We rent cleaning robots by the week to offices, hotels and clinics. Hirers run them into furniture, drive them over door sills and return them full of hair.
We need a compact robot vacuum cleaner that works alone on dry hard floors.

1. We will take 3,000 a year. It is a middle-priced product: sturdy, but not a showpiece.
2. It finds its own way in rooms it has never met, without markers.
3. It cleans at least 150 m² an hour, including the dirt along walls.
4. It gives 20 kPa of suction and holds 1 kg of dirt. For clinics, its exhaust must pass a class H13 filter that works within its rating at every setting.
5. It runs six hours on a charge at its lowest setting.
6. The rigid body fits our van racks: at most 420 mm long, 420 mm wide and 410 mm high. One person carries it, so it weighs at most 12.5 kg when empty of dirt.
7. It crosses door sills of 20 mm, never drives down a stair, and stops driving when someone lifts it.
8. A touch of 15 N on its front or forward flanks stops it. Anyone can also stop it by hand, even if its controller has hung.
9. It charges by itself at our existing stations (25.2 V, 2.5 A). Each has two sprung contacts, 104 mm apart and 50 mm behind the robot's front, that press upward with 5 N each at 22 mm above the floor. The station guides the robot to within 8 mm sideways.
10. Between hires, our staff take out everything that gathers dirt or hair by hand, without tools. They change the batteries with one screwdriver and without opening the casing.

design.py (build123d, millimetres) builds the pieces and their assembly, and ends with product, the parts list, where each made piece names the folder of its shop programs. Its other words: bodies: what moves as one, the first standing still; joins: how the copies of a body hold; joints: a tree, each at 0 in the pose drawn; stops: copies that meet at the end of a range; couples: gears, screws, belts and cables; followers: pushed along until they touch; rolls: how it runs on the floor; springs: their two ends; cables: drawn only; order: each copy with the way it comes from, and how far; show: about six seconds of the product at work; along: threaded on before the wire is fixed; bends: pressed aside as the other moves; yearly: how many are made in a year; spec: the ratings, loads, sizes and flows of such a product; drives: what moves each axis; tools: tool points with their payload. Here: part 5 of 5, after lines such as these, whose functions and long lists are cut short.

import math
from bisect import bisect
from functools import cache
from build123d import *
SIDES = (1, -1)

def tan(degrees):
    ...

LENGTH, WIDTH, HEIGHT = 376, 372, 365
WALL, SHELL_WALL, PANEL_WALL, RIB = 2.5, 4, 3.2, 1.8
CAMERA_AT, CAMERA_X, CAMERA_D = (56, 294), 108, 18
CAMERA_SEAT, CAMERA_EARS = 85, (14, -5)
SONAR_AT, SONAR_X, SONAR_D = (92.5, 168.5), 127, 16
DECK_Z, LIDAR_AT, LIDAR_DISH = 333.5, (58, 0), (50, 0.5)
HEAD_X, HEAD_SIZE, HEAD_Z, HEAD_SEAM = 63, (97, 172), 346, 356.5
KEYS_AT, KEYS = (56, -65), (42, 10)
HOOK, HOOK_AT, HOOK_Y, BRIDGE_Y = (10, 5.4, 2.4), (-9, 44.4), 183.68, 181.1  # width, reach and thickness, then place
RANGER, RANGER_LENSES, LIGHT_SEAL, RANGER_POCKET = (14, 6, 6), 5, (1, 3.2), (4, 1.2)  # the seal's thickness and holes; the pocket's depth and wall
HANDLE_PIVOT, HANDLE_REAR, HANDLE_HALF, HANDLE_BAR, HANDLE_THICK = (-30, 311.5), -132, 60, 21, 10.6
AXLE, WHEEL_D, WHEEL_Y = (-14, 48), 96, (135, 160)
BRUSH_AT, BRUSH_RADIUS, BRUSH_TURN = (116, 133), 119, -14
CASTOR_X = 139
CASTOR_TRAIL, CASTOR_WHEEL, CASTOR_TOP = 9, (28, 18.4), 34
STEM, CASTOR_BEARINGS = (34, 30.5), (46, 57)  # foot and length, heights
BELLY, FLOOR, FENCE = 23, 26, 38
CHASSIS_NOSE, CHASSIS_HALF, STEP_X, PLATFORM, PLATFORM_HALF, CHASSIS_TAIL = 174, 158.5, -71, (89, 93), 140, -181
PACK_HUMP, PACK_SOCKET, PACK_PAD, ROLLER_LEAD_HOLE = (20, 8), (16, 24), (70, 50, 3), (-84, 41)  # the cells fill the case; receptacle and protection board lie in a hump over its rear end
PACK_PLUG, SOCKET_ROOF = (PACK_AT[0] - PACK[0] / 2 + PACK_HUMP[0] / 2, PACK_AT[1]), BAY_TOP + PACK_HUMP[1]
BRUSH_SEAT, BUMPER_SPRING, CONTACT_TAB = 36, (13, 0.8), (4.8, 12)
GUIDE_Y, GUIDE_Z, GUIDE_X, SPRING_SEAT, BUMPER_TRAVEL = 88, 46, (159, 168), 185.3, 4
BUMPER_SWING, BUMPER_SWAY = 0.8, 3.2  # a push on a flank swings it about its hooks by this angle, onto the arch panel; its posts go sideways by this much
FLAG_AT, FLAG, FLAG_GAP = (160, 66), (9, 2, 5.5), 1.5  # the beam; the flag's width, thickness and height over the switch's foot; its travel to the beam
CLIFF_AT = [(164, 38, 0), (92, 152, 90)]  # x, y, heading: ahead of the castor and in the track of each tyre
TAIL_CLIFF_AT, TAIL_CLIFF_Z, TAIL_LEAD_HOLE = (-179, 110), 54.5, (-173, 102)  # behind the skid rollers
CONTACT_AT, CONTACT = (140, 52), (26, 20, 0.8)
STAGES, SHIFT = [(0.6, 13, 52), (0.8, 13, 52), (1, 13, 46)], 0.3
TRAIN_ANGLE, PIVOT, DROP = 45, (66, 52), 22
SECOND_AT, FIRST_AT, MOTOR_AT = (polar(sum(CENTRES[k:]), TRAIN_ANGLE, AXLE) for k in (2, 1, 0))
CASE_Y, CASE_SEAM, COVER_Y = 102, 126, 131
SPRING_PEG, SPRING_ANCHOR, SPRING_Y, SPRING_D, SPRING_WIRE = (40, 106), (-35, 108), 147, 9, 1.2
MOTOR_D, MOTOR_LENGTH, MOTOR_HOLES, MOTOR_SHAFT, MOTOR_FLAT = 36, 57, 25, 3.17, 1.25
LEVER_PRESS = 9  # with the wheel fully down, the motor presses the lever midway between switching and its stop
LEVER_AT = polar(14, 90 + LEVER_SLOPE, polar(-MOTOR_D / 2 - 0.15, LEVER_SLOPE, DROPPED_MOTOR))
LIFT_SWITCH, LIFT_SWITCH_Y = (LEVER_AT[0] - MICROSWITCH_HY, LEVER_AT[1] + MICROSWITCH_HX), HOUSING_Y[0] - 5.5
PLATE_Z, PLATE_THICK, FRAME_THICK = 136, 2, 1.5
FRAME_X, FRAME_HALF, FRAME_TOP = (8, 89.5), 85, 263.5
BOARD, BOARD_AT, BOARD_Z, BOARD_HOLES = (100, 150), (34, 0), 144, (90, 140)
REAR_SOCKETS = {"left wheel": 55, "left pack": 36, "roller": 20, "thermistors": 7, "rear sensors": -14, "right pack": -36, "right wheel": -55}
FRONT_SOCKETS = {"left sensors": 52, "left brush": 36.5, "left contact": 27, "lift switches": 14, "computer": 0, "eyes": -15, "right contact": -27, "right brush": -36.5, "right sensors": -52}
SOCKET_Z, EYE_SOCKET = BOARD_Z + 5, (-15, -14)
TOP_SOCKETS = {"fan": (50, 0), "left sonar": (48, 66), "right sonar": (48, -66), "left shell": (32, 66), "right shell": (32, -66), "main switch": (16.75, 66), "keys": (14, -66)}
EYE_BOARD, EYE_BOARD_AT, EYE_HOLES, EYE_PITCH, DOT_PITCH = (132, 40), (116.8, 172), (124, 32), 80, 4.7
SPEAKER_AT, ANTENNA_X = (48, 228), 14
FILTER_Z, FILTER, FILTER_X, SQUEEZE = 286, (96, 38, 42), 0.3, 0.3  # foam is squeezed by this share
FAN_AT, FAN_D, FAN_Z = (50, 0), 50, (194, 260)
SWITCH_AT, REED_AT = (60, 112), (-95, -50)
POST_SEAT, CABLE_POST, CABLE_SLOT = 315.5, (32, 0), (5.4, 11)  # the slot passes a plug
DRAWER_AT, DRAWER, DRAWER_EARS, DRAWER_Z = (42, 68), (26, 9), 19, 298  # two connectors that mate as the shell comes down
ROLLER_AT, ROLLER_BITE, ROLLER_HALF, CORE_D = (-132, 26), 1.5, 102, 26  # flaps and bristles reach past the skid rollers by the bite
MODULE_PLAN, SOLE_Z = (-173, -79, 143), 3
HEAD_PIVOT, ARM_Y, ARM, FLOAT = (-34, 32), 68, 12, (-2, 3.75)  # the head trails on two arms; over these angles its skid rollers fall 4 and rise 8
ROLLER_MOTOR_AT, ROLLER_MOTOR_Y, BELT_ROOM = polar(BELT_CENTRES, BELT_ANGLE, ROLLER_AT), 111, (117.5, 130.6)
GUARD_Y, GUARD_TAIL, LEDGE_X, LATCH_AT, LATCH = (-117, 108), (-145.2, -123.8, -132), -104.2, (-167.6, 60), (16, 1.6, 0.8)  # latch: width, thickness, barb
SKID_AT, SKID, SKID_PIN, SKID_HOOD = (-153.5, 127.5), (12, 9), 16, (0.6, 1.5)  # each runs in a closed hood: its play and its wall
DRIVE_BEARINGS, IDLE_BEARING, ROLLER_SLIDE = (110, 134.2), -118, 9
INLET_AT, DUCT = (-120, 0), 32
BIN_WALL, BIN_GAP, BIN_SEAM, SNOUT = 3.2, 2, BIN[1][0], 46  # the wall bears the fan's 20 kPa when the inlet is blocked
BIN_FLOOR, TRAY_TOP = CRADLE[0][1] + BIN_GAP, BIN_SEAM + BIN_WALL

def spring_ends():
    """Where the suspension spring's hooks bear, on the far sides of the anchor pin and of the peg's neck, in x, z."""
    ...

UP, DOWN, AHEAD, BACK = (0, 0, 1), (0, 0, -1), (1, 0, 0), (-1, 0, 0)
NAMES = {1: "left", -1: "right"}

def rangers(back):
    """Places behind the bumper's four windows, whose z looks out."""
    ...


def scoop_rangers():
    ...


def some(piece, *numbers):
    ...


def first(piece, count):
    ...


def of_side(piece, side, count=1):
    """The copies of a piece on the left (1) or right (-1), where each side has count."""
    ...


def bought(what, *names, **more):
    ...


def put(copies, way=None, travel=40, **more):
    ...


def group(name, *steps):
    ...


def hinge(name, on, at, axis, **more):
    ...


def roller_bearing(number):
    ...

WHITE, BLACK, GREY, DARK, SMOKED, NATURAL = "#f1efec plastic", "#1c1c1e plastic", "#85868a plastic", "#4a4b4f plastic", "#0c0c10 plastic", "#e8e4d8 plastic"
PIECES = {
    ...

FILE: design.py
    **bought("snap-in blind-mate battery connector, 3 blades, 20 A", "Battery socket", grams=8, finish=BLACK),
    **bought("floating drawer connector, snap-in socket, 30 pins, 3 A", "Shell socket", grams=9, finish=BLACK), **bought("drawer connector, plug with ears, 30 pins, 3 A", "Shell plug", grams=8, finish=BLACK),
    **bought("clip-on edge trim for 2 mm sheet, 120 long", "Edge trim", grams=3, finish=BLACK),
    **bought("MAGNET 10x3", "Holding magnet"),
    **bought("reed switch in a flat case, 0.5 A", "Bin switch", grams=3, finish=BLACK),
    **bought("neodymium disc magnet 10 x 1.5", "Bin magnet", grams=1, finish="nickel"),
    **bought("SWITCH rocker", "Main switch"),
    **bought("loudspeaker 40 mm, 8 ohm 2 W", "Speaker", grams=35, finish="zinc steel"),
    **bought("self-adhesive 2.4 GHz antenna", "Antenna", grams=1, finish=BLACK),
}

WINDOWS = [f"{kind} window {name}-1" for name in NAMES.values() for kind in ("Corner", "Side")]
BODIES = {
    "chassis": ["Chassis-1"],
    "bumper": ["Bumper-1", *WINDOWS, *first("Leg hook", 2), *first("Distance sensor", 4), *first("Light seal", 4)],
    "castor": ["Castor fork-1", "Castor stem-1", "Castor clip-1", "Castor spacer-1", "Castor pin-1", *first("Castor bearing inner ring", 2)],
    "castor wheel": ["Castor wheel-1"],
    "cleaning head": ["Roller housing-1", "Roller sole-1", "Roller guard-1", "Floor lip-1", "Belt cover-1", "Belt cover screw-1", "Roller motor-1", "Roller belt-1",
                      *first("Roller motor screw", 2), *first("Roller motor washer", 2), *first("Felt ring", 2), *first("Roller bearing outer ring", 3), *first("Skid pin", 2), *first("Head pin", 2), *first("Sole screw", 6)],
    "roller": ["Roller core-1", "Stub shaft-1", "Drive shaft-1", "Pulley spacer-1", "Roller pulley-1", "Pulley set screw-2", *first("Roller cap", 2), *first("Roller flap", 2), *first("Bristle strip", 2), *first("Roller bearing inner ring", 3)],
    "roller rotor": ["Roller motor rotor-1", "Motor pulley-1", "Pulley set screw-1"],
    "fan": ["Fan impeller-1"],
    "lidar": ["Lidar turret-1"],
    "bin": ["Bin wall-1", "Bin floor-1", "Bin lid-1", "Separator tray-1", "Separator dome-1", "Cyclone block-1", "Mesh-1", "Cup gasket-1", "Bin magnet-1", "Bin seal-1", *some("Holding magnet", 3, 4), *first("Bin catch", 3), *first("Separator screw", 6)],
    "handle": ["Handle-1", *first("Handle pin", 2)],
}
ACROSS = (0, 1, 0)
JOINTS = [
    # A hit from ahead slides the bumper back. One on a flank swings it about its hooks and its own side's sleeve, which takes the far flag into its beam at half a degree
    {"name": "bumper", "type": "turn-slide", "on": "chassis", "moves": "bumper", "at": (HOOK_AT[0] - 9, 0, GUIDE_Z), "axis": BACK, "about": UP,
     "range": {"slide": [0, BUMPER_TRAVEL], "turn": [-BUMPER_SWING, BUMPER_SWING]}, "after": {"bumper.slide": BUMPER_TRAVEL / 2}},
    hinge("castor", "chassis", (CASTOR_X, 0, STEM[0] + 16), UP),
    hinge("castor wheel", "castor", (CASTOR_X - CASTOR_TRAIL, 0, CASTOR_WHEEL[0] / 2), ACROSS),
    hinge("cleaning head", "chassis", (HEAD_PIVOT[0], 0, HEAD_PIVOT[1]), ACROSS, range=list(FLOAT), holds_by="load"),  # its weight lays it on the floor, which lifts it and lets it fall
    hinge("roller", "cleaning head", (ROLLER_AT[0], 0, ROLLER_AT[1]), (0, -1, 0)),
    hinge("roller rotor", "cleaning head", (ROLLER_MOTOR_AT[0], ROLLER_MOTOR_Y, ROLLER_MOTOR_AT[1]), (0, -1, 0)),
    hinge("fan", "chassis", (*FAN_AT, FAN_Z[0] + 40), UP),
    hinge("lidar", "chassis", (*LIDAR_AT, DECK_Z), UP),
    {"name": "bin", "type": "slide", "on": "chassis", "moves": "bin", "at": (*INLET_AT, BIN_FLOOR), "axis": UP, "range": [0, 200], "loose": True},  # two pairs of magnets hold it against its gaskets with about 35 N
    hinge("handle", "bin", (HANDLE_PIVOT[0], 0, HANDLE_PIVOT[1]), ACROSS, range=[0, 91]),
]
COUPLES = [{"follows": "roller rotor", "drive": "roller", "between": ["Motor pulley-1", "Roller pulley-1"], "belt": "Roller belt-1"}]
DRIVES = [  # speeds at 21.6 V
    {"joint": "roller", "by": ["Roller motor-1", "Roller motor rotor-1"], "rated": 0.15, "peak": 0.45, "speed": 6900},
    {"joint": "fan", "by": ["Fan motor-1", "Fan impeller-1"], "rated": 0.017, "peak": 0.02, "speed": 420000},
    {"joint": "lidar", "by": ["Lidar-1", "Lidar turret-1"], "rated": 0.002, "peak": 0.004, "speed": 2160},
]
STOPS = [
    {"joint": "bumper.slide", "at": 0, "between": ["Bumper-1", "Bumper sleeve-1"]}, {"joint": "bumper.slide", "at": BUMPER_TRAVEL, "between": ["Bumper-1", "Chassis-1"]},
    {"joint": "bumper.turn", "at": BUMPER_SWING, "between": ["Bumper-1", "Arch panel right-1"]}, {"joint": "bumper.turn", "at": -BUMPER_SWING, "between": ["Bumper-1", "Arch panel left-1"]},
    {"joint": "cleaning head", "at": FLOAT[0], "between": ["Roller housing-1", "Pivot cap-1"]}, {"joint": "cleaning head", "at": FLOAT[1], "between": ["Roller housing-1", "Chassis-1"]},
    {"joint": "handle", "at": 91, "between": ["Handle-1", "Bin lid-1"]},
]
JOINS = [
    *([copy, "Face-1", "glue"] for copy in ("Eye window-1", "Sill window-1", *first("Sonar", 2))), ["Line laser-1", "Laser pod-1", "glue"],
    *([copy, "Head upper-1", "glue"] for copy in ("Touchscreen-1", "Keypad-1")), *([copy, "Bumper-1", "glue"] for copy in WINDOWS + first("Leg hook", 2)),
    *([f"{piece}-{n}", window, "glue"] for piece in ("Light seal", "Distance sensor") for n, window in enumerate(WINDOWS, 1)),
    *([copy, "Shell-1", "glue"] for copy in some("Distance sensor", 5, 6)), ["Main switch-1", "Shell-1", "snap"],
    ["Castor stem-1", "Castor fork-1", "glue"], ["Castor pin-1", "Castor fork-1", "press"],
    *([copy, "Chassis-1", "press"] for copy in first("Castor bearing outer ring", 2)), *([copy, "Chassis-1", "glue"] for copy in first("Battery pad", 2)),
    *([copy, "Chassis-1", "press"] for copy in first("Cap insert", 4) + first("Cover insert", 4)),  # knurled and set in hot
    *([copy, "Chassis-1", "snap"] for copy in ("Roller plug-1", *first("Battery socket", 2))), *([copy, "Tower frame-1", "snap"] for copy in first("Shell socket", 2)),
    *([copy, "Deck plate-1", "clamp"] for copy in first("Edge trim", 2)),
    ["Roller guard-1", "Roller housing-1", "snap"], ["Floor lip-1", "Roller guard-1", "glue"], *([copy, "Roller housing-1", "press"] for copy in first("Head pin", 2)),
    ["Stub shaft-1", "Roller core-1", "press"], ["Roller bearing inner ring-3", "Stub shaft-1", "press"],
    *([copy, "Roller core-1", "glue"] for copy in first("Roller flap", 2) + first("Bristle strip", 2) + first("Roller cap", 2)),  # T-slots and flutes carry them, and a spot of glue stops them sliding
    *([copy, "Roller sole-1", "press"] for copy in first("Skid pin", 2)),
    *([copy, "Deck plate-1", "press"] for copy in first("Clinch nut", 4) + first("Standoff", 4)), *([copy, "Tower frame-1", "press"] for copy in some("Clinch nut", 5, 6)),
    ["Inlet gasket-1", "Riser-1", "glue"], *([copy, "Filter-1", "glue"] for copy in ("Filter gasket-1", "Flange gasket-1")), ["Filter-1", "Fan housing-1", "snap"], ["Bin switch-1", "Shell-1", "glue"], ["Bin magnet-1", "Bin floor-1", "glue"], ["Antenna-1", "Fan cover-1", "glue"],
    ["Bin floor-1", "Bin wall-1", "glue"], ["Separator dome-1", "Separator tray-1", "glue"], ["Mesh-1", "Cyclone block-1", "glue"], ["Cup gasket-1", "Cyclone block-1", "glue"], ["Bin seal-1", "Separator tray-1", "glue"],
    *([f"Holding magnet-{n}", "Shell-1" if n < 3 else "Separator tray-1", "glue"] for n in range(1, 5)),
    *([copy, other, join] for copy in first("Bin catch", 3) for other, join in (("Bin lid-1", "glue"), ("Bin wall-1", "snap"))),
    *([copy, "Handle-1", "press"] for copy in first("Handle pin", 2)),
]
SPRINGS, FOLLOWERS, MODULES = [], [], []
for side, name in NAMES.items():
    one, out, inward = (lambda piece: of_side(piece, side)[0]), (0, side, 0), (0, -side, 0)
    arm, wheel, case, cover, housing = f"{name} arm", f"{name} wheel", f"Gear case {name}-1", f"Gear cover {name}-1", f"Wheel housing {name}-1"
    on_side = lambda at, y: (at[0], side * y, at[1])
    outer_rings, inner_rings, pins = of_side("Axle bearing outer ring", side, 2), of_side("Axle bearing inner ring", side, 2), of_side("Housing pin", side, 2)
    BODIES |= {
        arm: [case, cover, *map(one, ("Wheel motor", "First gear pin", "Second gear pin", "Spring peg")), *outer_rings, *of_side("Wheel motor screw", side, 2), *of_side("Gear case screw", side, 4)],
        wheel: [*map(one, ("Axle", "Output gear", "Rim", "Tyre", "Wheel screw")), *inner_rings],
        f"{name} second gear": [one("Second gear")], f"{name} first gear": [one("First gear")], f"{name} rotor": [one("Wheel motor rotor"), one("Pinion")],
        f"{name} side brush": [*map(one, ("Brush spindle", "Brush hub", "Brush screw")), *of_side("Bristle tuft", side, 3)],
        f"{name} skid roller": [one("Skid roller")], f"{name} switch lever": [one("Lift switch lever")],
    }
    JOINTS += [
        hinge(arm, "chassis", on_side(PIVOT, COVER_Y), (0, -1, 0), range=[0, DROP], lifted=True),
        *(hinge(body, arm, on_side(at, 118), ACROSS) for body, at in ((wheel, AXLE), (f"{name} second gear", SECOND_AT), (f"{name} first gear", FIRST_AT), (f"{name} rotor", MOTOR_AT))),
        hinge(f"{name} side brush", "chassis", (BRUSH_AT[0], side * BRUSH_AT[1], BRUSH_SEAT), (0, 0, -side)),
        hinge(f"{name} skid roller", "cleaning head", on_side((SKID_AT[0], SKID[0] / 2), SKID_AT[1]), ACROSS),
        hinge(f"{name} switch lever", "chassis", on_side(LEVER_AT, LIFT_SWITCH_Y), ACROSS, range=[0, LEVER_PRESS]),
    ]
    FOLLOWERS.append({"joint": f"{name} switch lever", "between": [one("Lift switch lever"), one("Wheel motor")], "toward": -1})
    train = [(wheel, "Output gear"), (f"{name} second gear", "Second gear"), (f"{name} first gear", "First gear"), (f"{name} rotor", "Pinion")]
    COUPLES += [{"follows": b[0], "drive": a[0], "ratio": -many / few, "between": [one(b[1]), one(a[1])]} for a, b, (_, few, many) in zip(train, train[1:], STAGES[::-1])]
    DRIVES += [{"joint": wheel, "by": [one("Wheel motor"), one("Wheel motor rotor")], "rated": 1.2, "peak": 2.5, "speed": 420},
               {"joint": f"{name} side brush", "by": [one("Brush motor"), one("Brush spindle")], "rated": 0.1, "peak": 0.3, "speed": 810}]
    STOPS += [{"joint": arm, "at": 0, "between": [case, housing]}, {"joint": arm, "at": DROP, "between": [case, "Chassis-1"]}]
    JOINS += [*([copy, case, "press"] for copy in (one("First gear pin"), one("Second gear pin"), outer_rings[0])), [outer_rings[1], cover, "press"], [one("Spring peg"), cover, "press"],
              [one("Pinion"), one("Wheel motor rotor"), "glue"], [one("Output gear"), one("Axle"), "press"], [one("Rim"), one("Axle"), "press"],  # flats carry the torque of all three
              [one("Tyre"), one("Rim"), "glue"], *([copy, one("Brush hub"), "glue"] for copy in of_side("Bristle tuft", side, 3))]
    SPRINGS += [{"copy": one("Suspension spring"), "from": ["chassis", on_side(spring_ends()[0], SPRING_Y)], "to": [arm, on_side(spring_ends()[1], SPRING_Y)]},
                {"copy": one("Bumper spring"), "from": ["chassis", (GUIDE_X[1], side * GUIDE_Y, GUIDE_Z)], "to": ["bumper", (SPRING_SEAT, side * GUIDE_Y, GUIDE_Z)]}]
    MODULES += [
        group(f"{name} cover", put(cover), put([outer_rings[1], inner_rings[1]], inward, 15), put(one("Spring peg"), out)),
        group(f"{name} wheel", put(one("Rim")), put(one("Tyre"), out)),
        group(f"{name} arm", put(case), put([one("Wheel motor"), one("Wheel motor rotor")], inward), put(of_side("Wheel motor screw", side, 2), out), put(one("Pinion"), out),
              put([outer_rings[0], inner_rings[0]], out), put([one("First gear pin"), one("Second gear pin")], out), *(put(one(piece), out, 60) for piece in ("First gear", "Axle", "Second gear", "Output gear")),
              put(f"@{name} cover", out), put(of_side("Gear case screw", side, 4), out), put(f"@{name} wheel", out), put(one("Wheel screw"), out)),
        group(f"{name} wheel module", put(housing), put(pins[1], out, 80), put(one("Suspension spring"), DOWN, 100),
              put(f"@{name} arm", DOWN, 110), put(pins[0], out, 80),
              put(of_side("Pin clip", side, 2), (1, 0, 1), 15), put([one(f"Lift switch{part}") for part in ("", " terminals", " lever")], inward), put(of_side("Lift switch screw", side, 2), inward)),
        group(f"{name} brush", put(one("Brush hub")), put(of_side("Bristle tuft", side, 3), DOWN, 25)),
    ]

ORDER = [
    *MODULES,
    group("castor", put("Castor fork-1"), put("Castor stem-1", UP), put("Castor wheel-1", DOWN), put("Castor pin-1", ACROSS, 50)),
    group("roller", put("Roller core-1"), put(first("Roller flap", 2) + first("Bristle strip", 2), ACROSS, 230), put("Roller cap-1", ACROSS),
          *(put(copy, (0, -1, 0)) for copy in ("Roller cap-2", "Stub shaft-1", "Felt ring-2", roller_bearing(3)))),
    group("roller drive", put("Drive shaft-1"), put("Felt ring-1", ACROSS), put(roller_bearing(1), ACROSS), put("Pulley spacer-1", ACROSS), put("Roller pulley-1", ACROSS), put("Pulley set screw-2", (1, 0, 1)), put(roller_bearing(2), ACROSS)),
    group("guard", put("Roller guard-1"), put("Floor lip-1", UP)),
    group("sole", put("Roller sole-1"), put(first("Skid roller", 2), DOWN), put("Skid pin-1", ACROSS), put("Skid pin-2", (0, -1, 0))),
    group("cleaning head", put("Roller housing-1"), put(["Roller motor-1", "Roller motor rotor-1"], path=[(0, -18, 0), (0, 0, 60)]), put(first("Roller motor washer", 2), ACROSS), put(first("Roller motor screw", 2), ACROSS),
          put("Motor pulley-1", ACROSS), put("Pulley set screw-1", (1, 0, 1)), put("@roller drive", DOWN, 60),
          put("Roller belt-1", in_place="wound"),  # the endless belt is looped over the pulleys as the drive shaft goes in
          put("Belt cover-1", UP, 60), put("Belt cover screw-1", DOWN), put("@sole", DOWN), put(first("Sole screw", 6), DOWN), put("Head pin-1", ACROSS), put("Head pin-2", (0, -1, 0))),
    group("bumper", put("Bumper-1"), put(WINDOWS[::2], AHEAD), put("Side window left-1", ACROSS), put("Side window right-1", (0, -1, 0)), put("Leg hook-1", (0, -1, 0)), put("Leg hook-2", ACROSS),
          *(put(f"{piece}-{n}", tuple(-Plane(place).z_dir), 15) for n, place in enumerate(rangers(0), 1) for piece in ("Light seal", "Distance sensor")), put(first("Bumper spring", 2), BACK, 50)),
    group("fan", put("Fan housing-1"), put("Fan mount-1", UP, 100), put(["Fan motor-1", "Fan impeller-1"], UP, 100), put("Fan mount-2", UP), put("Fan cover-1", UP), put(first("Fan screw", 4), UP), put("Antenna-1", UP)),
    group("pod", put("Laser pod-1"), put("Line laser-1", BACK)),
    group("face", put("Face-1"), put(["Eye window-1", "Sill window-1", *first("Sonar", 2)], AHEAD), put(["Eye board-1", *first("Camera", 2)], BACK, 60), put(first("Eye board screw", 4) + first("Camera screw", 4), BACK),
          put("@pod", AHEAD), put(first("Pod screw", 2), BACK)),
    group("tower", put("Tower frame-1"), put(some("Clinch nut", 5, 6), ACROSS), put(first("Shell socket", 2), UP), put("Speaker-1", (0, -1, 0)), put(first("Speaker screw", 2), (0, -1, 0)), put("Computer-1", AHEAD), put(first("Computer screw", 4), BACK),
          put("@fan", UP, 100), put(some("Fan screw", 5, 6, 7, 8), DOWN)),
    group("plate", put("Deck plate-1"), put(first("Clinch nut", 4) + first("Standoff", 4), DOWN), put("Edge trim-1", BACK), put("Edge trim-2", AHEAD), put("Main board-1", UP), put(first("Main board screw", 4), UP)),
    group("screen", put("Head upper-1"), put("Touchscreen-1", DOWN), put("Keypad-1", UP), put("Head lower-1", DOWN), put(first("Head screw", 4), DOWN)),
    group("deck", put("Lidar deck-1"), put(["Lidar-1", "Lidar turret-1"], DOWN), put(first("Lidar screw", 2), DOWN)),
    group("shell", put("Shell-1"), put("Distance sensor-5", (-1, -1, 0), 20), put("Distance sensor-6", (-1, 1, 0), 20), put(["Main switch-1", *first("Holding magnet", 2)], BACK), put("Bin switch-1", DOWN), put("@deck", UP), put("@screen", UP), put(first("Post screw", 4), DOWN),
          put(first("Shell plug", 2), DOWN), put(first("Plug screw", 4), DOWN), put("@face", DOWN, 300), put(first("Face screw", 2), DOWN)),
    group("filter", put("Filter-1"), put("Filter gasket-1", BACK), put("Flange gasket-1", AHEAD, 50)),
    group("separator", put("Cyclone block-1"), put("Mesh-1", UP, 60), put("Cup gasket-1", DOWN)),
    group("lid", put("Bin lid-1"), put("Bin catch-1", ACROSS), put("Bin catch-2", (0, -1, 0)), put("Bin catch-3", BACK), put("Handle-1", UP), put("Handle pin-1", (0, -1, 0), 30), put("Handle pin-2", ACROSS, 30)),
    group("bin top", put("Separator tray-1"), put("Bin seal-1", DOWN, 50), put(some("Holding magnet", 3, 4), AHEAD), put("@separator", DOWN), put(first("Separator screw", 2), UP), put("Separator dome-1", UP), put("@lid", UP, 60), 
          put(some("Separator screw", 3, 4, 5, 6), DOWN, 150)),
    group("bin", put("Bin floor-1"), put("Bin magnet-1", DOWN), put("Bin wall-1", UP, 140), put("@bin top", UP, 120)),
    put("Chassis-1"),
    put(first("Cap insert", 4) + first("Cover insert", 4) + first("Battery socket", 2) + first("Battery pad", 2) + first("Charging contact", 2), DOWN, 70), put(first("Contact screw", 2), DOWN),
    put(["Castor bearing outer ring-1", "Castor bearing inner ring-1"], DOWN), put("@castor", DOWN, 60), put("Castor spacer-1", UP),
    put(["Castor bearing outer ring-2", "Castor bearing inner ring-2"], UP), put("Castor clip-1", BACK, 15),
    put(first("Cliff sensor", 4) + first("Bumper switch", 2), UP, 70), put(first("Sensor screw", 6), UP), put(some("Cliff sensor", 5, 6), DOWN), put(some("Sensor screw", 7, 8), DOWN),
    *(put([f"Brush motor-{n}", f"Brush spindle-{n}"], UP, 60) for n in (1, 2)), put(first("Brush motor screw", 4), DOWN),
    put(["@left wheel module"], UP, 110), put(["@right wheel module"], UP, 110), put(first("Wheel module screw", 6), DOWN),
    put(["Gaiter-1", "Roller plug-1"], UP), put("Riser-1", UP), put(first("Riser screw", 2), UP), put("Inlet gasket-1", UP),
    put("@cleaning head", DOWN, 110), put(first("Pivot cap", 2), DOWN), put(first("Cap screw", 4), DOWN),
    *(step for side, name in NAMES.items() for step in (put(f"Arch panel {name}-1", (0, side, 0)), put(of_side("Panel screw", side, 2), (0, side, 0)))),
    put("@bumper", AHEAD, 230), put(first("Bumper sleeve", 2), UP), put(first("Bumper screw", 2), UP),
    put("@plate", UP), put(first("Plate screw", 4), UP), put("@tower", UP, 100), put(first("Frame screw", 4), UP),  # the board's front sockets are plugged now, while nothing stands ahead of them
    put("@shell", UP, 330), put(first("Shell screw", 2), DOWN, 60), put(some("Shell screw", 3, 4, 5, 6), UP, 50),
    put(first("Battery pack", 2), DOWN, 60), put("Battery cover-1", DOWN), put(first("Battery cover screw", 4), DOWN),
    # what the user takes out again without a tool, but for the side brushes
    put("@roller", path=[(0, -ROLLER_SLIDE, 0), (0, 0, -70)]), put("@guard", path=[(-3, 0, 0), (0, 0, -40)], turn={"at": (LEDGE_X, 0, SOLE_Z + WALL), "axis": ACROSS, "angle": -12}),
    put("@filter", BACK, 60), put("@bin", UP, 200), put("@left brush", DOWN), put("@right brush", DOWN), put(first("Brush screw", 2), DOWN),
]


def cable(d, *corners, finish="black rubber"):
    """A cable along corners (x, y, z, and the body if it isn't the chassis), each rounded to a little over three diameters."""
    spots, through = [Vector(*corner[:3]) for corner in corners], []
    ways = [(b - a).normalized() for a, b in zip(spots, spots[1:])]
    for corner, spot, come, go in zip(corners, spots, ways[:1] + ways, ways + ways[-1:]):
        run = 3.4 * d * tan(come.get_angle(go) / 2)
        for point, way in [(spot - come * run, come), (spot + go * run, go)][:1 + (run > 0.01)]:
            through.append([(*corner, "chassis")[3], [round(c, 2) for c in point], [round(c, 3) for c in way]])
    return {"d": d, "finish": finish, "through": through}


def from_rear(socket, aside=0.0, out=14):
    """Out of a socket at the board's rear edge and down behind the deck plate."""
    x, y = BOARD_AT[0] - BOARD[0] / 2, REAR_SOCKETS[socket] + aside
    return (x, y, SOCKET_Z), (x - out, y, SOCKET_Z), (x - out, y, PLATE_Z - 10)


def from_front(socket, down_to, aside=0.0, out=16):
    """Out of a socket at the board's front edge and down ahead of the deck plate."""
    x, y = BOARD_AT[0] + BOARD[0] / 2, FRONT_SOCKETS[socket] + aside
    return (x, y, SOCKET_Z), (x + out, y, SOCKET_Z), (x + out, y, down_to)


def onto(at, top, over):
    """Across at one height, then down onto a terminal."""
    return (*at[:2], over), (*at[:2], top)


def from_plug(side, along, aside=0.0):
    """Out of the top of a connector of the shell, along x and outward from its middle."""
    x, y = DRAWER_AT[0] + along, side * (DRAWER_AT[1] + aside)
    return (x, y, DRAWER_Z + 4), (x, y, LOOM_Z)


def from_socket(side, along):
    """Out of the foot of that connector's socket in the frame."""
    x, y = DRAWER_AT[0] + along, side * DRAWER_AT[1]
    return (x, y, FRAME_TOP - 6), (x, y, FRAME_TOP - 22 - along)


def down_the_cradle(side, y):
    """From a connector down the inside of the shell, and on under the bin."""
    return *from_plug(side, -9), (10, side * y, LOOM_Z - 4), (5, side * y, 200), (-14, side * y, 156), (-55, side * y, 129)


# All leads of the shell and the face end in two connectors, so that both lift off with them. The ties of the harness and the sockets of the bought modules are not drawn
# Rails
#   Battery 21.6 V (18 to 25.2): each pack through the blades in its bay's roof, an XT30 plug, a 15 A fuse and an ideal diode, so that the fuller pack feeds the bus and none charges the other
#     What the wheels give back in braking goes into the other loads, the rail's capacitors and its suppressor diode
#   Drives, 9 A at full suction and 12 A peak: from the battery through a 15 A fuse and two MOSFETs, then a fuse for each motor (fan 10 A, roller 3 A, wheels 2 A, brushes 1 A)
#     A latch of transistors holds the MOSFETs on. The start key sets it; the stop key, the main switch or a break in the keys' lead drops it, without any software
#   Logic, 1.1 A: from the battery through a 2 A fuse and the main switch, or from the dock
#   Charge 25.2 V, 2.5 A, from the dock's constant-current charger: two contacts, a 4 A fuse, a shunt, a MOSFET and a diode to each pack
#     The MOSFET is off unless the controller drives it, which it does from 0 to 45 C in both packs and until the current has fallen to 0.25 A
#   5 V, 3 A: step-down converter on the logic rail; computer, eyes, sonars and, through the computer, screen, lidar, cameras and laser
#   3.3 V, 0.3 A: regulator on the main board; controller, encoders, distance, cliff and bumper sensors
# Drivers and inputs, by the main board's socket
#   left / right wheel: DRV8871 bridge, 1.4 A limit (2.5 N m at the wheel), and the Hall encoder; the shorted motor brakes
#   roller, left / right brush: a MOSFET each with its diode and shunt; fan: drive rail, speed signal to the fan's own driver
#   left / right sensors: two distance sensors (I2C), two cliff sensors, a bumper switch; rear sensors: two cliff sensors; thermistors: those of the packs
#   left / right shell: a distance sensor each and, on the right, the bin switch; keys: start, stop and the loop through their lead; main switch
#   lift switches, left / right sonar, eyes: controller pins; computer: 5 V and the serial line
#   Plugs that fit each other's sockets have supply and ground on the same poles; all others differ in series or pole count
#   Speaker and antenna plug into the computer; screen, lidar, cameras and laser reach it through the shell's connectors, as sonars and eyes reach the main board
(roller_x, roller_z), (lead_x, lead_y), (post_x, post_y) = ROLLER_MOTOR_AT, ROLLER_LEAD_HOLE, CABLE_POST
LOOM_Z, EYE_Z, HEAD = 313, EYE_BOARD_AT[1] + EYE_SOCKET[1], "cleaning head"
CABLES = [
    cable(2.6, *from_rear("roller"), (-45, 30, 110), (lead_x, lead_y, 112), (lead_x, lead_y, PLATFORM[1] + 7)),
    cable(2.6, (lead_x, lead_y, PLATFORM[1] - 18), (lead_x, lead_y, 47), (-91, 18, 47, HEAD), (-91, 18, roller_z + 4, HEAD), (roller_x - 5, ROLLER_MOTOR_Y - MOTOR_LENGTH, roller_z + 4, HEAD)),
    cable(4, (*TOP_SOCKETS["fan"], BOARD_Z + 11), (*FAN_AT, FAN_Z[0] + 2), finish="red rubber"),
    cable(2.6, *from_front("computer", 0, out=24)[:2], (108, 24, 156), (94.5, 42, 154), (94.5, 42, 165)),
    cable(1.1, (ANTENNA_X, -22, 309.2), (ANTENNA_X, -62, 309.2), (ANTENNA_X, -82, 280), (94.5, -82, FRAME_TOP + 6), (94.5, -64, 226), (94.5, -50, 226)),
    cable(2, (SPEAKER_AT[0] + 12, -FRAME_HALF - 12.5, SPEAKER_AT[1]), (94.5, -FRAME_HALF - 12.5, SPEAKER_AT[1]), (94.5, -70, 212), (94.5, -50, 212)),
    # in the shell: laser, eyes, screen, keys, lidar, main switch, bin switch
    cable(1.6, (100, -2, LOOM_Z), (82, -2, LOOM_Z), (82, -42, LOOM_Z), *from_plug(-1, 0, -2.8)[::-1]),
    cable(2.6, *from_plug(-1, 3), (62, -92, LOOM_Z - 3), (88, -100, 268), (105, -98, 200), (104, -104, EYE_Z), (111.5, -60, EYE_Z), (111.5, EYE_SOCKET[0] - 4, EYE_Z)),
    cable(3, (post_x, post_y + 2, HEIGHT - 7.6), (post_x, post_y + 2, LOOM_Z), (post_x, 30, LOOM_Z), *from_plug(1, -3)[::-1]),
    cable(1.6, (*KEYS_AT, HEIGHT - 0.8), (*KEYS_AT, HEAD_Z + 6.5), (post_x, post_y - 3, HEAD_Z + 6.5), (post_x, post_y - 3, LOOM_Z), (post_x, -30, LOOM_Z), *from_plug(-1, -3)[::-1]),
    cable(2, (LIDAR_AT[0] - 10, 19.3, LOOM_Z), *from_plug(1, 3)[::-1]),
    cable(2.4, *down_the_cradle(1, 92), (-100, 74, SWITCH_AT[1] + 2), (-140, *SWITCH_AT), (-175.3, *SWITCH_AT), finish="red rubber"),
    cable(1.6, *down_the_cradle(-1, 92), (-70, REED_AT[1], 131), (REED_AT[0] + 11.5, REED_AT[1], 131)),
    # their continuations in the frame
    *(cable(3.5, *from_socket(side, 9), (70, side * 66, 200), (70, side * 54, 152.5), (94.5, side * 54, 152.5), (94.5, side * 66, 190), (94.5, side * 50, 190)) for side in SIDES),
    cable(2.6, *from_socket(-1, -4.5), (60, -52, 176), (64, -42, 157), (107, -42, 157), *from_front("eyes", 0, out=23)[1::-1]),
    cable(2.4, *from_socket(1, -9), *onto(TOP_SOCKETS["main switch"], BOARD_Z + 9, 200), finish="red rubber"),
    cable(2, *from_socket(-1, -9), *onto(TOP_SOCKETS["keys"], BOARD_Z + 8, 200)),
]
for side, name in NAMES.items():
    on_side, arm = (lambda at: (at[0], side * at[1])), f"{name} arm"
    tail, plug, (switch_x, switch_z) = CASE_Y - MOTOR_LENGTH - 12, on_side(PACK_PLUG), LIFT_SWITCH
    sensors = [(on_side(CLIFF_AT[0]), FLOOR + 9), (on_side((FLAG_AT[0] - 8, FLAG_AT[1])), FENCE + 2 * FLAG[2])]
    corner_lead, side_lead = ([(*(place * Pos(0, 0, -RANGER[2] - out)).position, "bumper") for out in (7, 0)] for place in rangers(LIGHT_SEAL[0] * (1 - SQUEEZE))[1 - side:3 - side])
    scoop_sensor, tail_hole = (scoop_rangers()[side < 0] * Pos(0, 0, -RANGER[2])).position, on_side(TAIL_LEAD_HOLE)
    CABLES += [
        cable(3.5, *from_rear(f"{name} wheel"), (-12, side * 44, 104), (0, side * 12, 96), (MOTOR_AT[0], side * 12, MOTOR_AT[1], arm), (MOTOR_AT[0], side * tail, MOTOR_AT[1], arm)),
        cable(4, *from_rear(f"{name} pack"), (-30, side * 36, 108), (*plug, 92), (*plug, SOCKET_ROOF + 6), finish="red rubber"),
        cable(1.6, *from_rear("thermistors", 2 * side), (-26, side * 24, 100), *onto(on_side((PACK_PLUG[0], PACK_PLUG[1] - 8)), SOCKET_ROOF + 6, 86)),
        cable(2, *from_front(f"{name} contact", 76), *onto(on_side((CONTACT_AT[0] - CONTACT[0] / 2 + 0.4, CONTACT_AT[1])), BELLY - CONTACT[2] + CONTACT_TAB[1], 62), finish="red rubber"),
        cable(2.6, *from_front(f"{name} brush", 116, out=22), (106, side * 105, 112), *onto(on_side((BRUSH_AT[0] - 4, BRUSH_AT[1] - 7)), BRUSH_SEAT + 52, 104)),
        cable(1.6, *from_front("lift switches", 128 + side * 2, side * 2, 11), (88, side * 86, 128), (switch_x - 18, side * 86, 128), (switch_x - 18, side * LIFT_SWITCH_Y, switch_z - 0.8), (switch_x - 9.3, side * LIFT_SWITCH_Y, switch_z - 0.8)),
        *(cable(1.6, *from_front(f"{name} sensors", 74 + 3 * k, side * (3 * k - 6)), *onto(at, top, 66 + 3 * k)) for k, (at, top) in enumerate(sensors)),
        cable(1.6, *from_front(f"{name} sensors", 80, 0), (134, side * 100, 66), (140, side * 119, 45), *corner_lead),
        cable(1.6, *from_front(f"{name} sensors", 84, side * 3), (134, side * 114, 70), (142, side * 140, 62), (134, side * 154, 53), *side_lead),
        cable(1.6, *from_front(f"{name} sensors", 92, side * 6), (92, side * 100, 72), *onto(on_side(CLIFF_AT[1]), FLOOR + 9, 56)),
        cable(1.6, *from_rear("rear sensors", 3 * side), (-60, side * 84, 110), *onto(tail_hole, PLATFORM[0] - 10, 110), *onto(on_side(TAIL_CLIFF_AT), TAIL_CLIFF_Z + 1, 66)),
        cable(1.6, *from_plug(side, 9), (70, side * 92, LOOM_Z - 8), (74, side * 108, 250), (100, side * 120, 150), (116, side * 124, 108), (scoop_sensor.X - 8, scoop_sensor.Y - side * 8, scoop_sensor.Z), tuple(scoop_sensor)),
        cable(2, *from_socket(side, 0), *onto(TOP_SOCKETS[f"{name} shell"], BOARD_Z + 8, 200)),
        cable(2, *from_plug(side, 6, 2.8), (66, side * 92, LOOM_Z - 6), (82, side * 104, 255), (98, side * 106, 192), (100, side * SONAR_AT[0], SONAR_AT[1]), (SONAR_X - 12, side * SONAR_AT[0], SONAR_AT[1])),
        cable(2, *from_socket(side, 4.5), *onto(TOP_SOCKETS[f"{name} sonar"], BOARD_Z + 8, 200)),
        cable(1.2, *from_plug(side, 6, -2.8), (60, side * CAMERA_AT[0], LOOM_Z), *onto(on_side((CAMERA_SEAT - 1, CAMERA_AT[0])), CAMERA_AT[1] + 9, LOOM_Z)),
    ]
product = {
    "name": "Commercial robot vacuum cleaner",
    "yearly": 3000,
    "pieces": PIECES, "bodies": BODIES, "joins": JOINS, "joints": JOINTS, "stops": STOPS, "couples": COUPLES, "springs": SPRINGS, "followers": FOLLOWERS, "drives": DRIVES, "cables": CABLES, "order": ORDER,
    "bends": [["Gaiter-1", "Roller housing-1"]],
    "rolls": {"along": AHEAD, "wheels": [["left wheel", "Tyre-1"], ["right wheel", "Tyre-2"], ["castor wheel", "Castor wheel-1"], ["left skid roller", "Skid roller-1"], ["right skid roller", "Skid roller-2"]]},
    "tools": [{"on": "Bin floor-1", "at": (-100, 0, BIN_FLOOR + BIN_WALL), "payload_kg": 1}],
    "show": [
        {"light": True, "seconds": 0.3},
        {"move": {"roll": 300, "left side brush": 720, "right side brush": 720, "roller": 1440, "fan": 3600, "lidar": 1080}, "seconds": 2.5, "steady": True},
        {"move": {"bumper.slide": BUMPER_TRAVEL, "cleaning head": FLOAT[1], "left side brush": 840, "right side brush": 840, "roller": 1800, "lidar": 1260}, "seconds": 0.5, "steady": True},
        {"move": {"roll": 0, "bumper.slide": 0, "cleaning head": 0, "castor": 180, "left side brush": 1440, "right side brush": 1440, "roller": 2880, "fan": 7200, "lidar": 2160}, "seconds": 2, "steady": True},
        {"move": {"handle": 90}, "seconds": 1},
    ],
    "spec": {"size": [None, None, HEIGHT], "grams": 11300, "volts": 21.6, "watts": 37, "run_hours": 6,
             "flows": [{"of": "air", "bar": 0.2, "in": (ROLLER_AT[0] + 15, 0, SOLE_Z + 3), "out": (*FAN_AT, FAN_Z[0] - 4)}]},
}
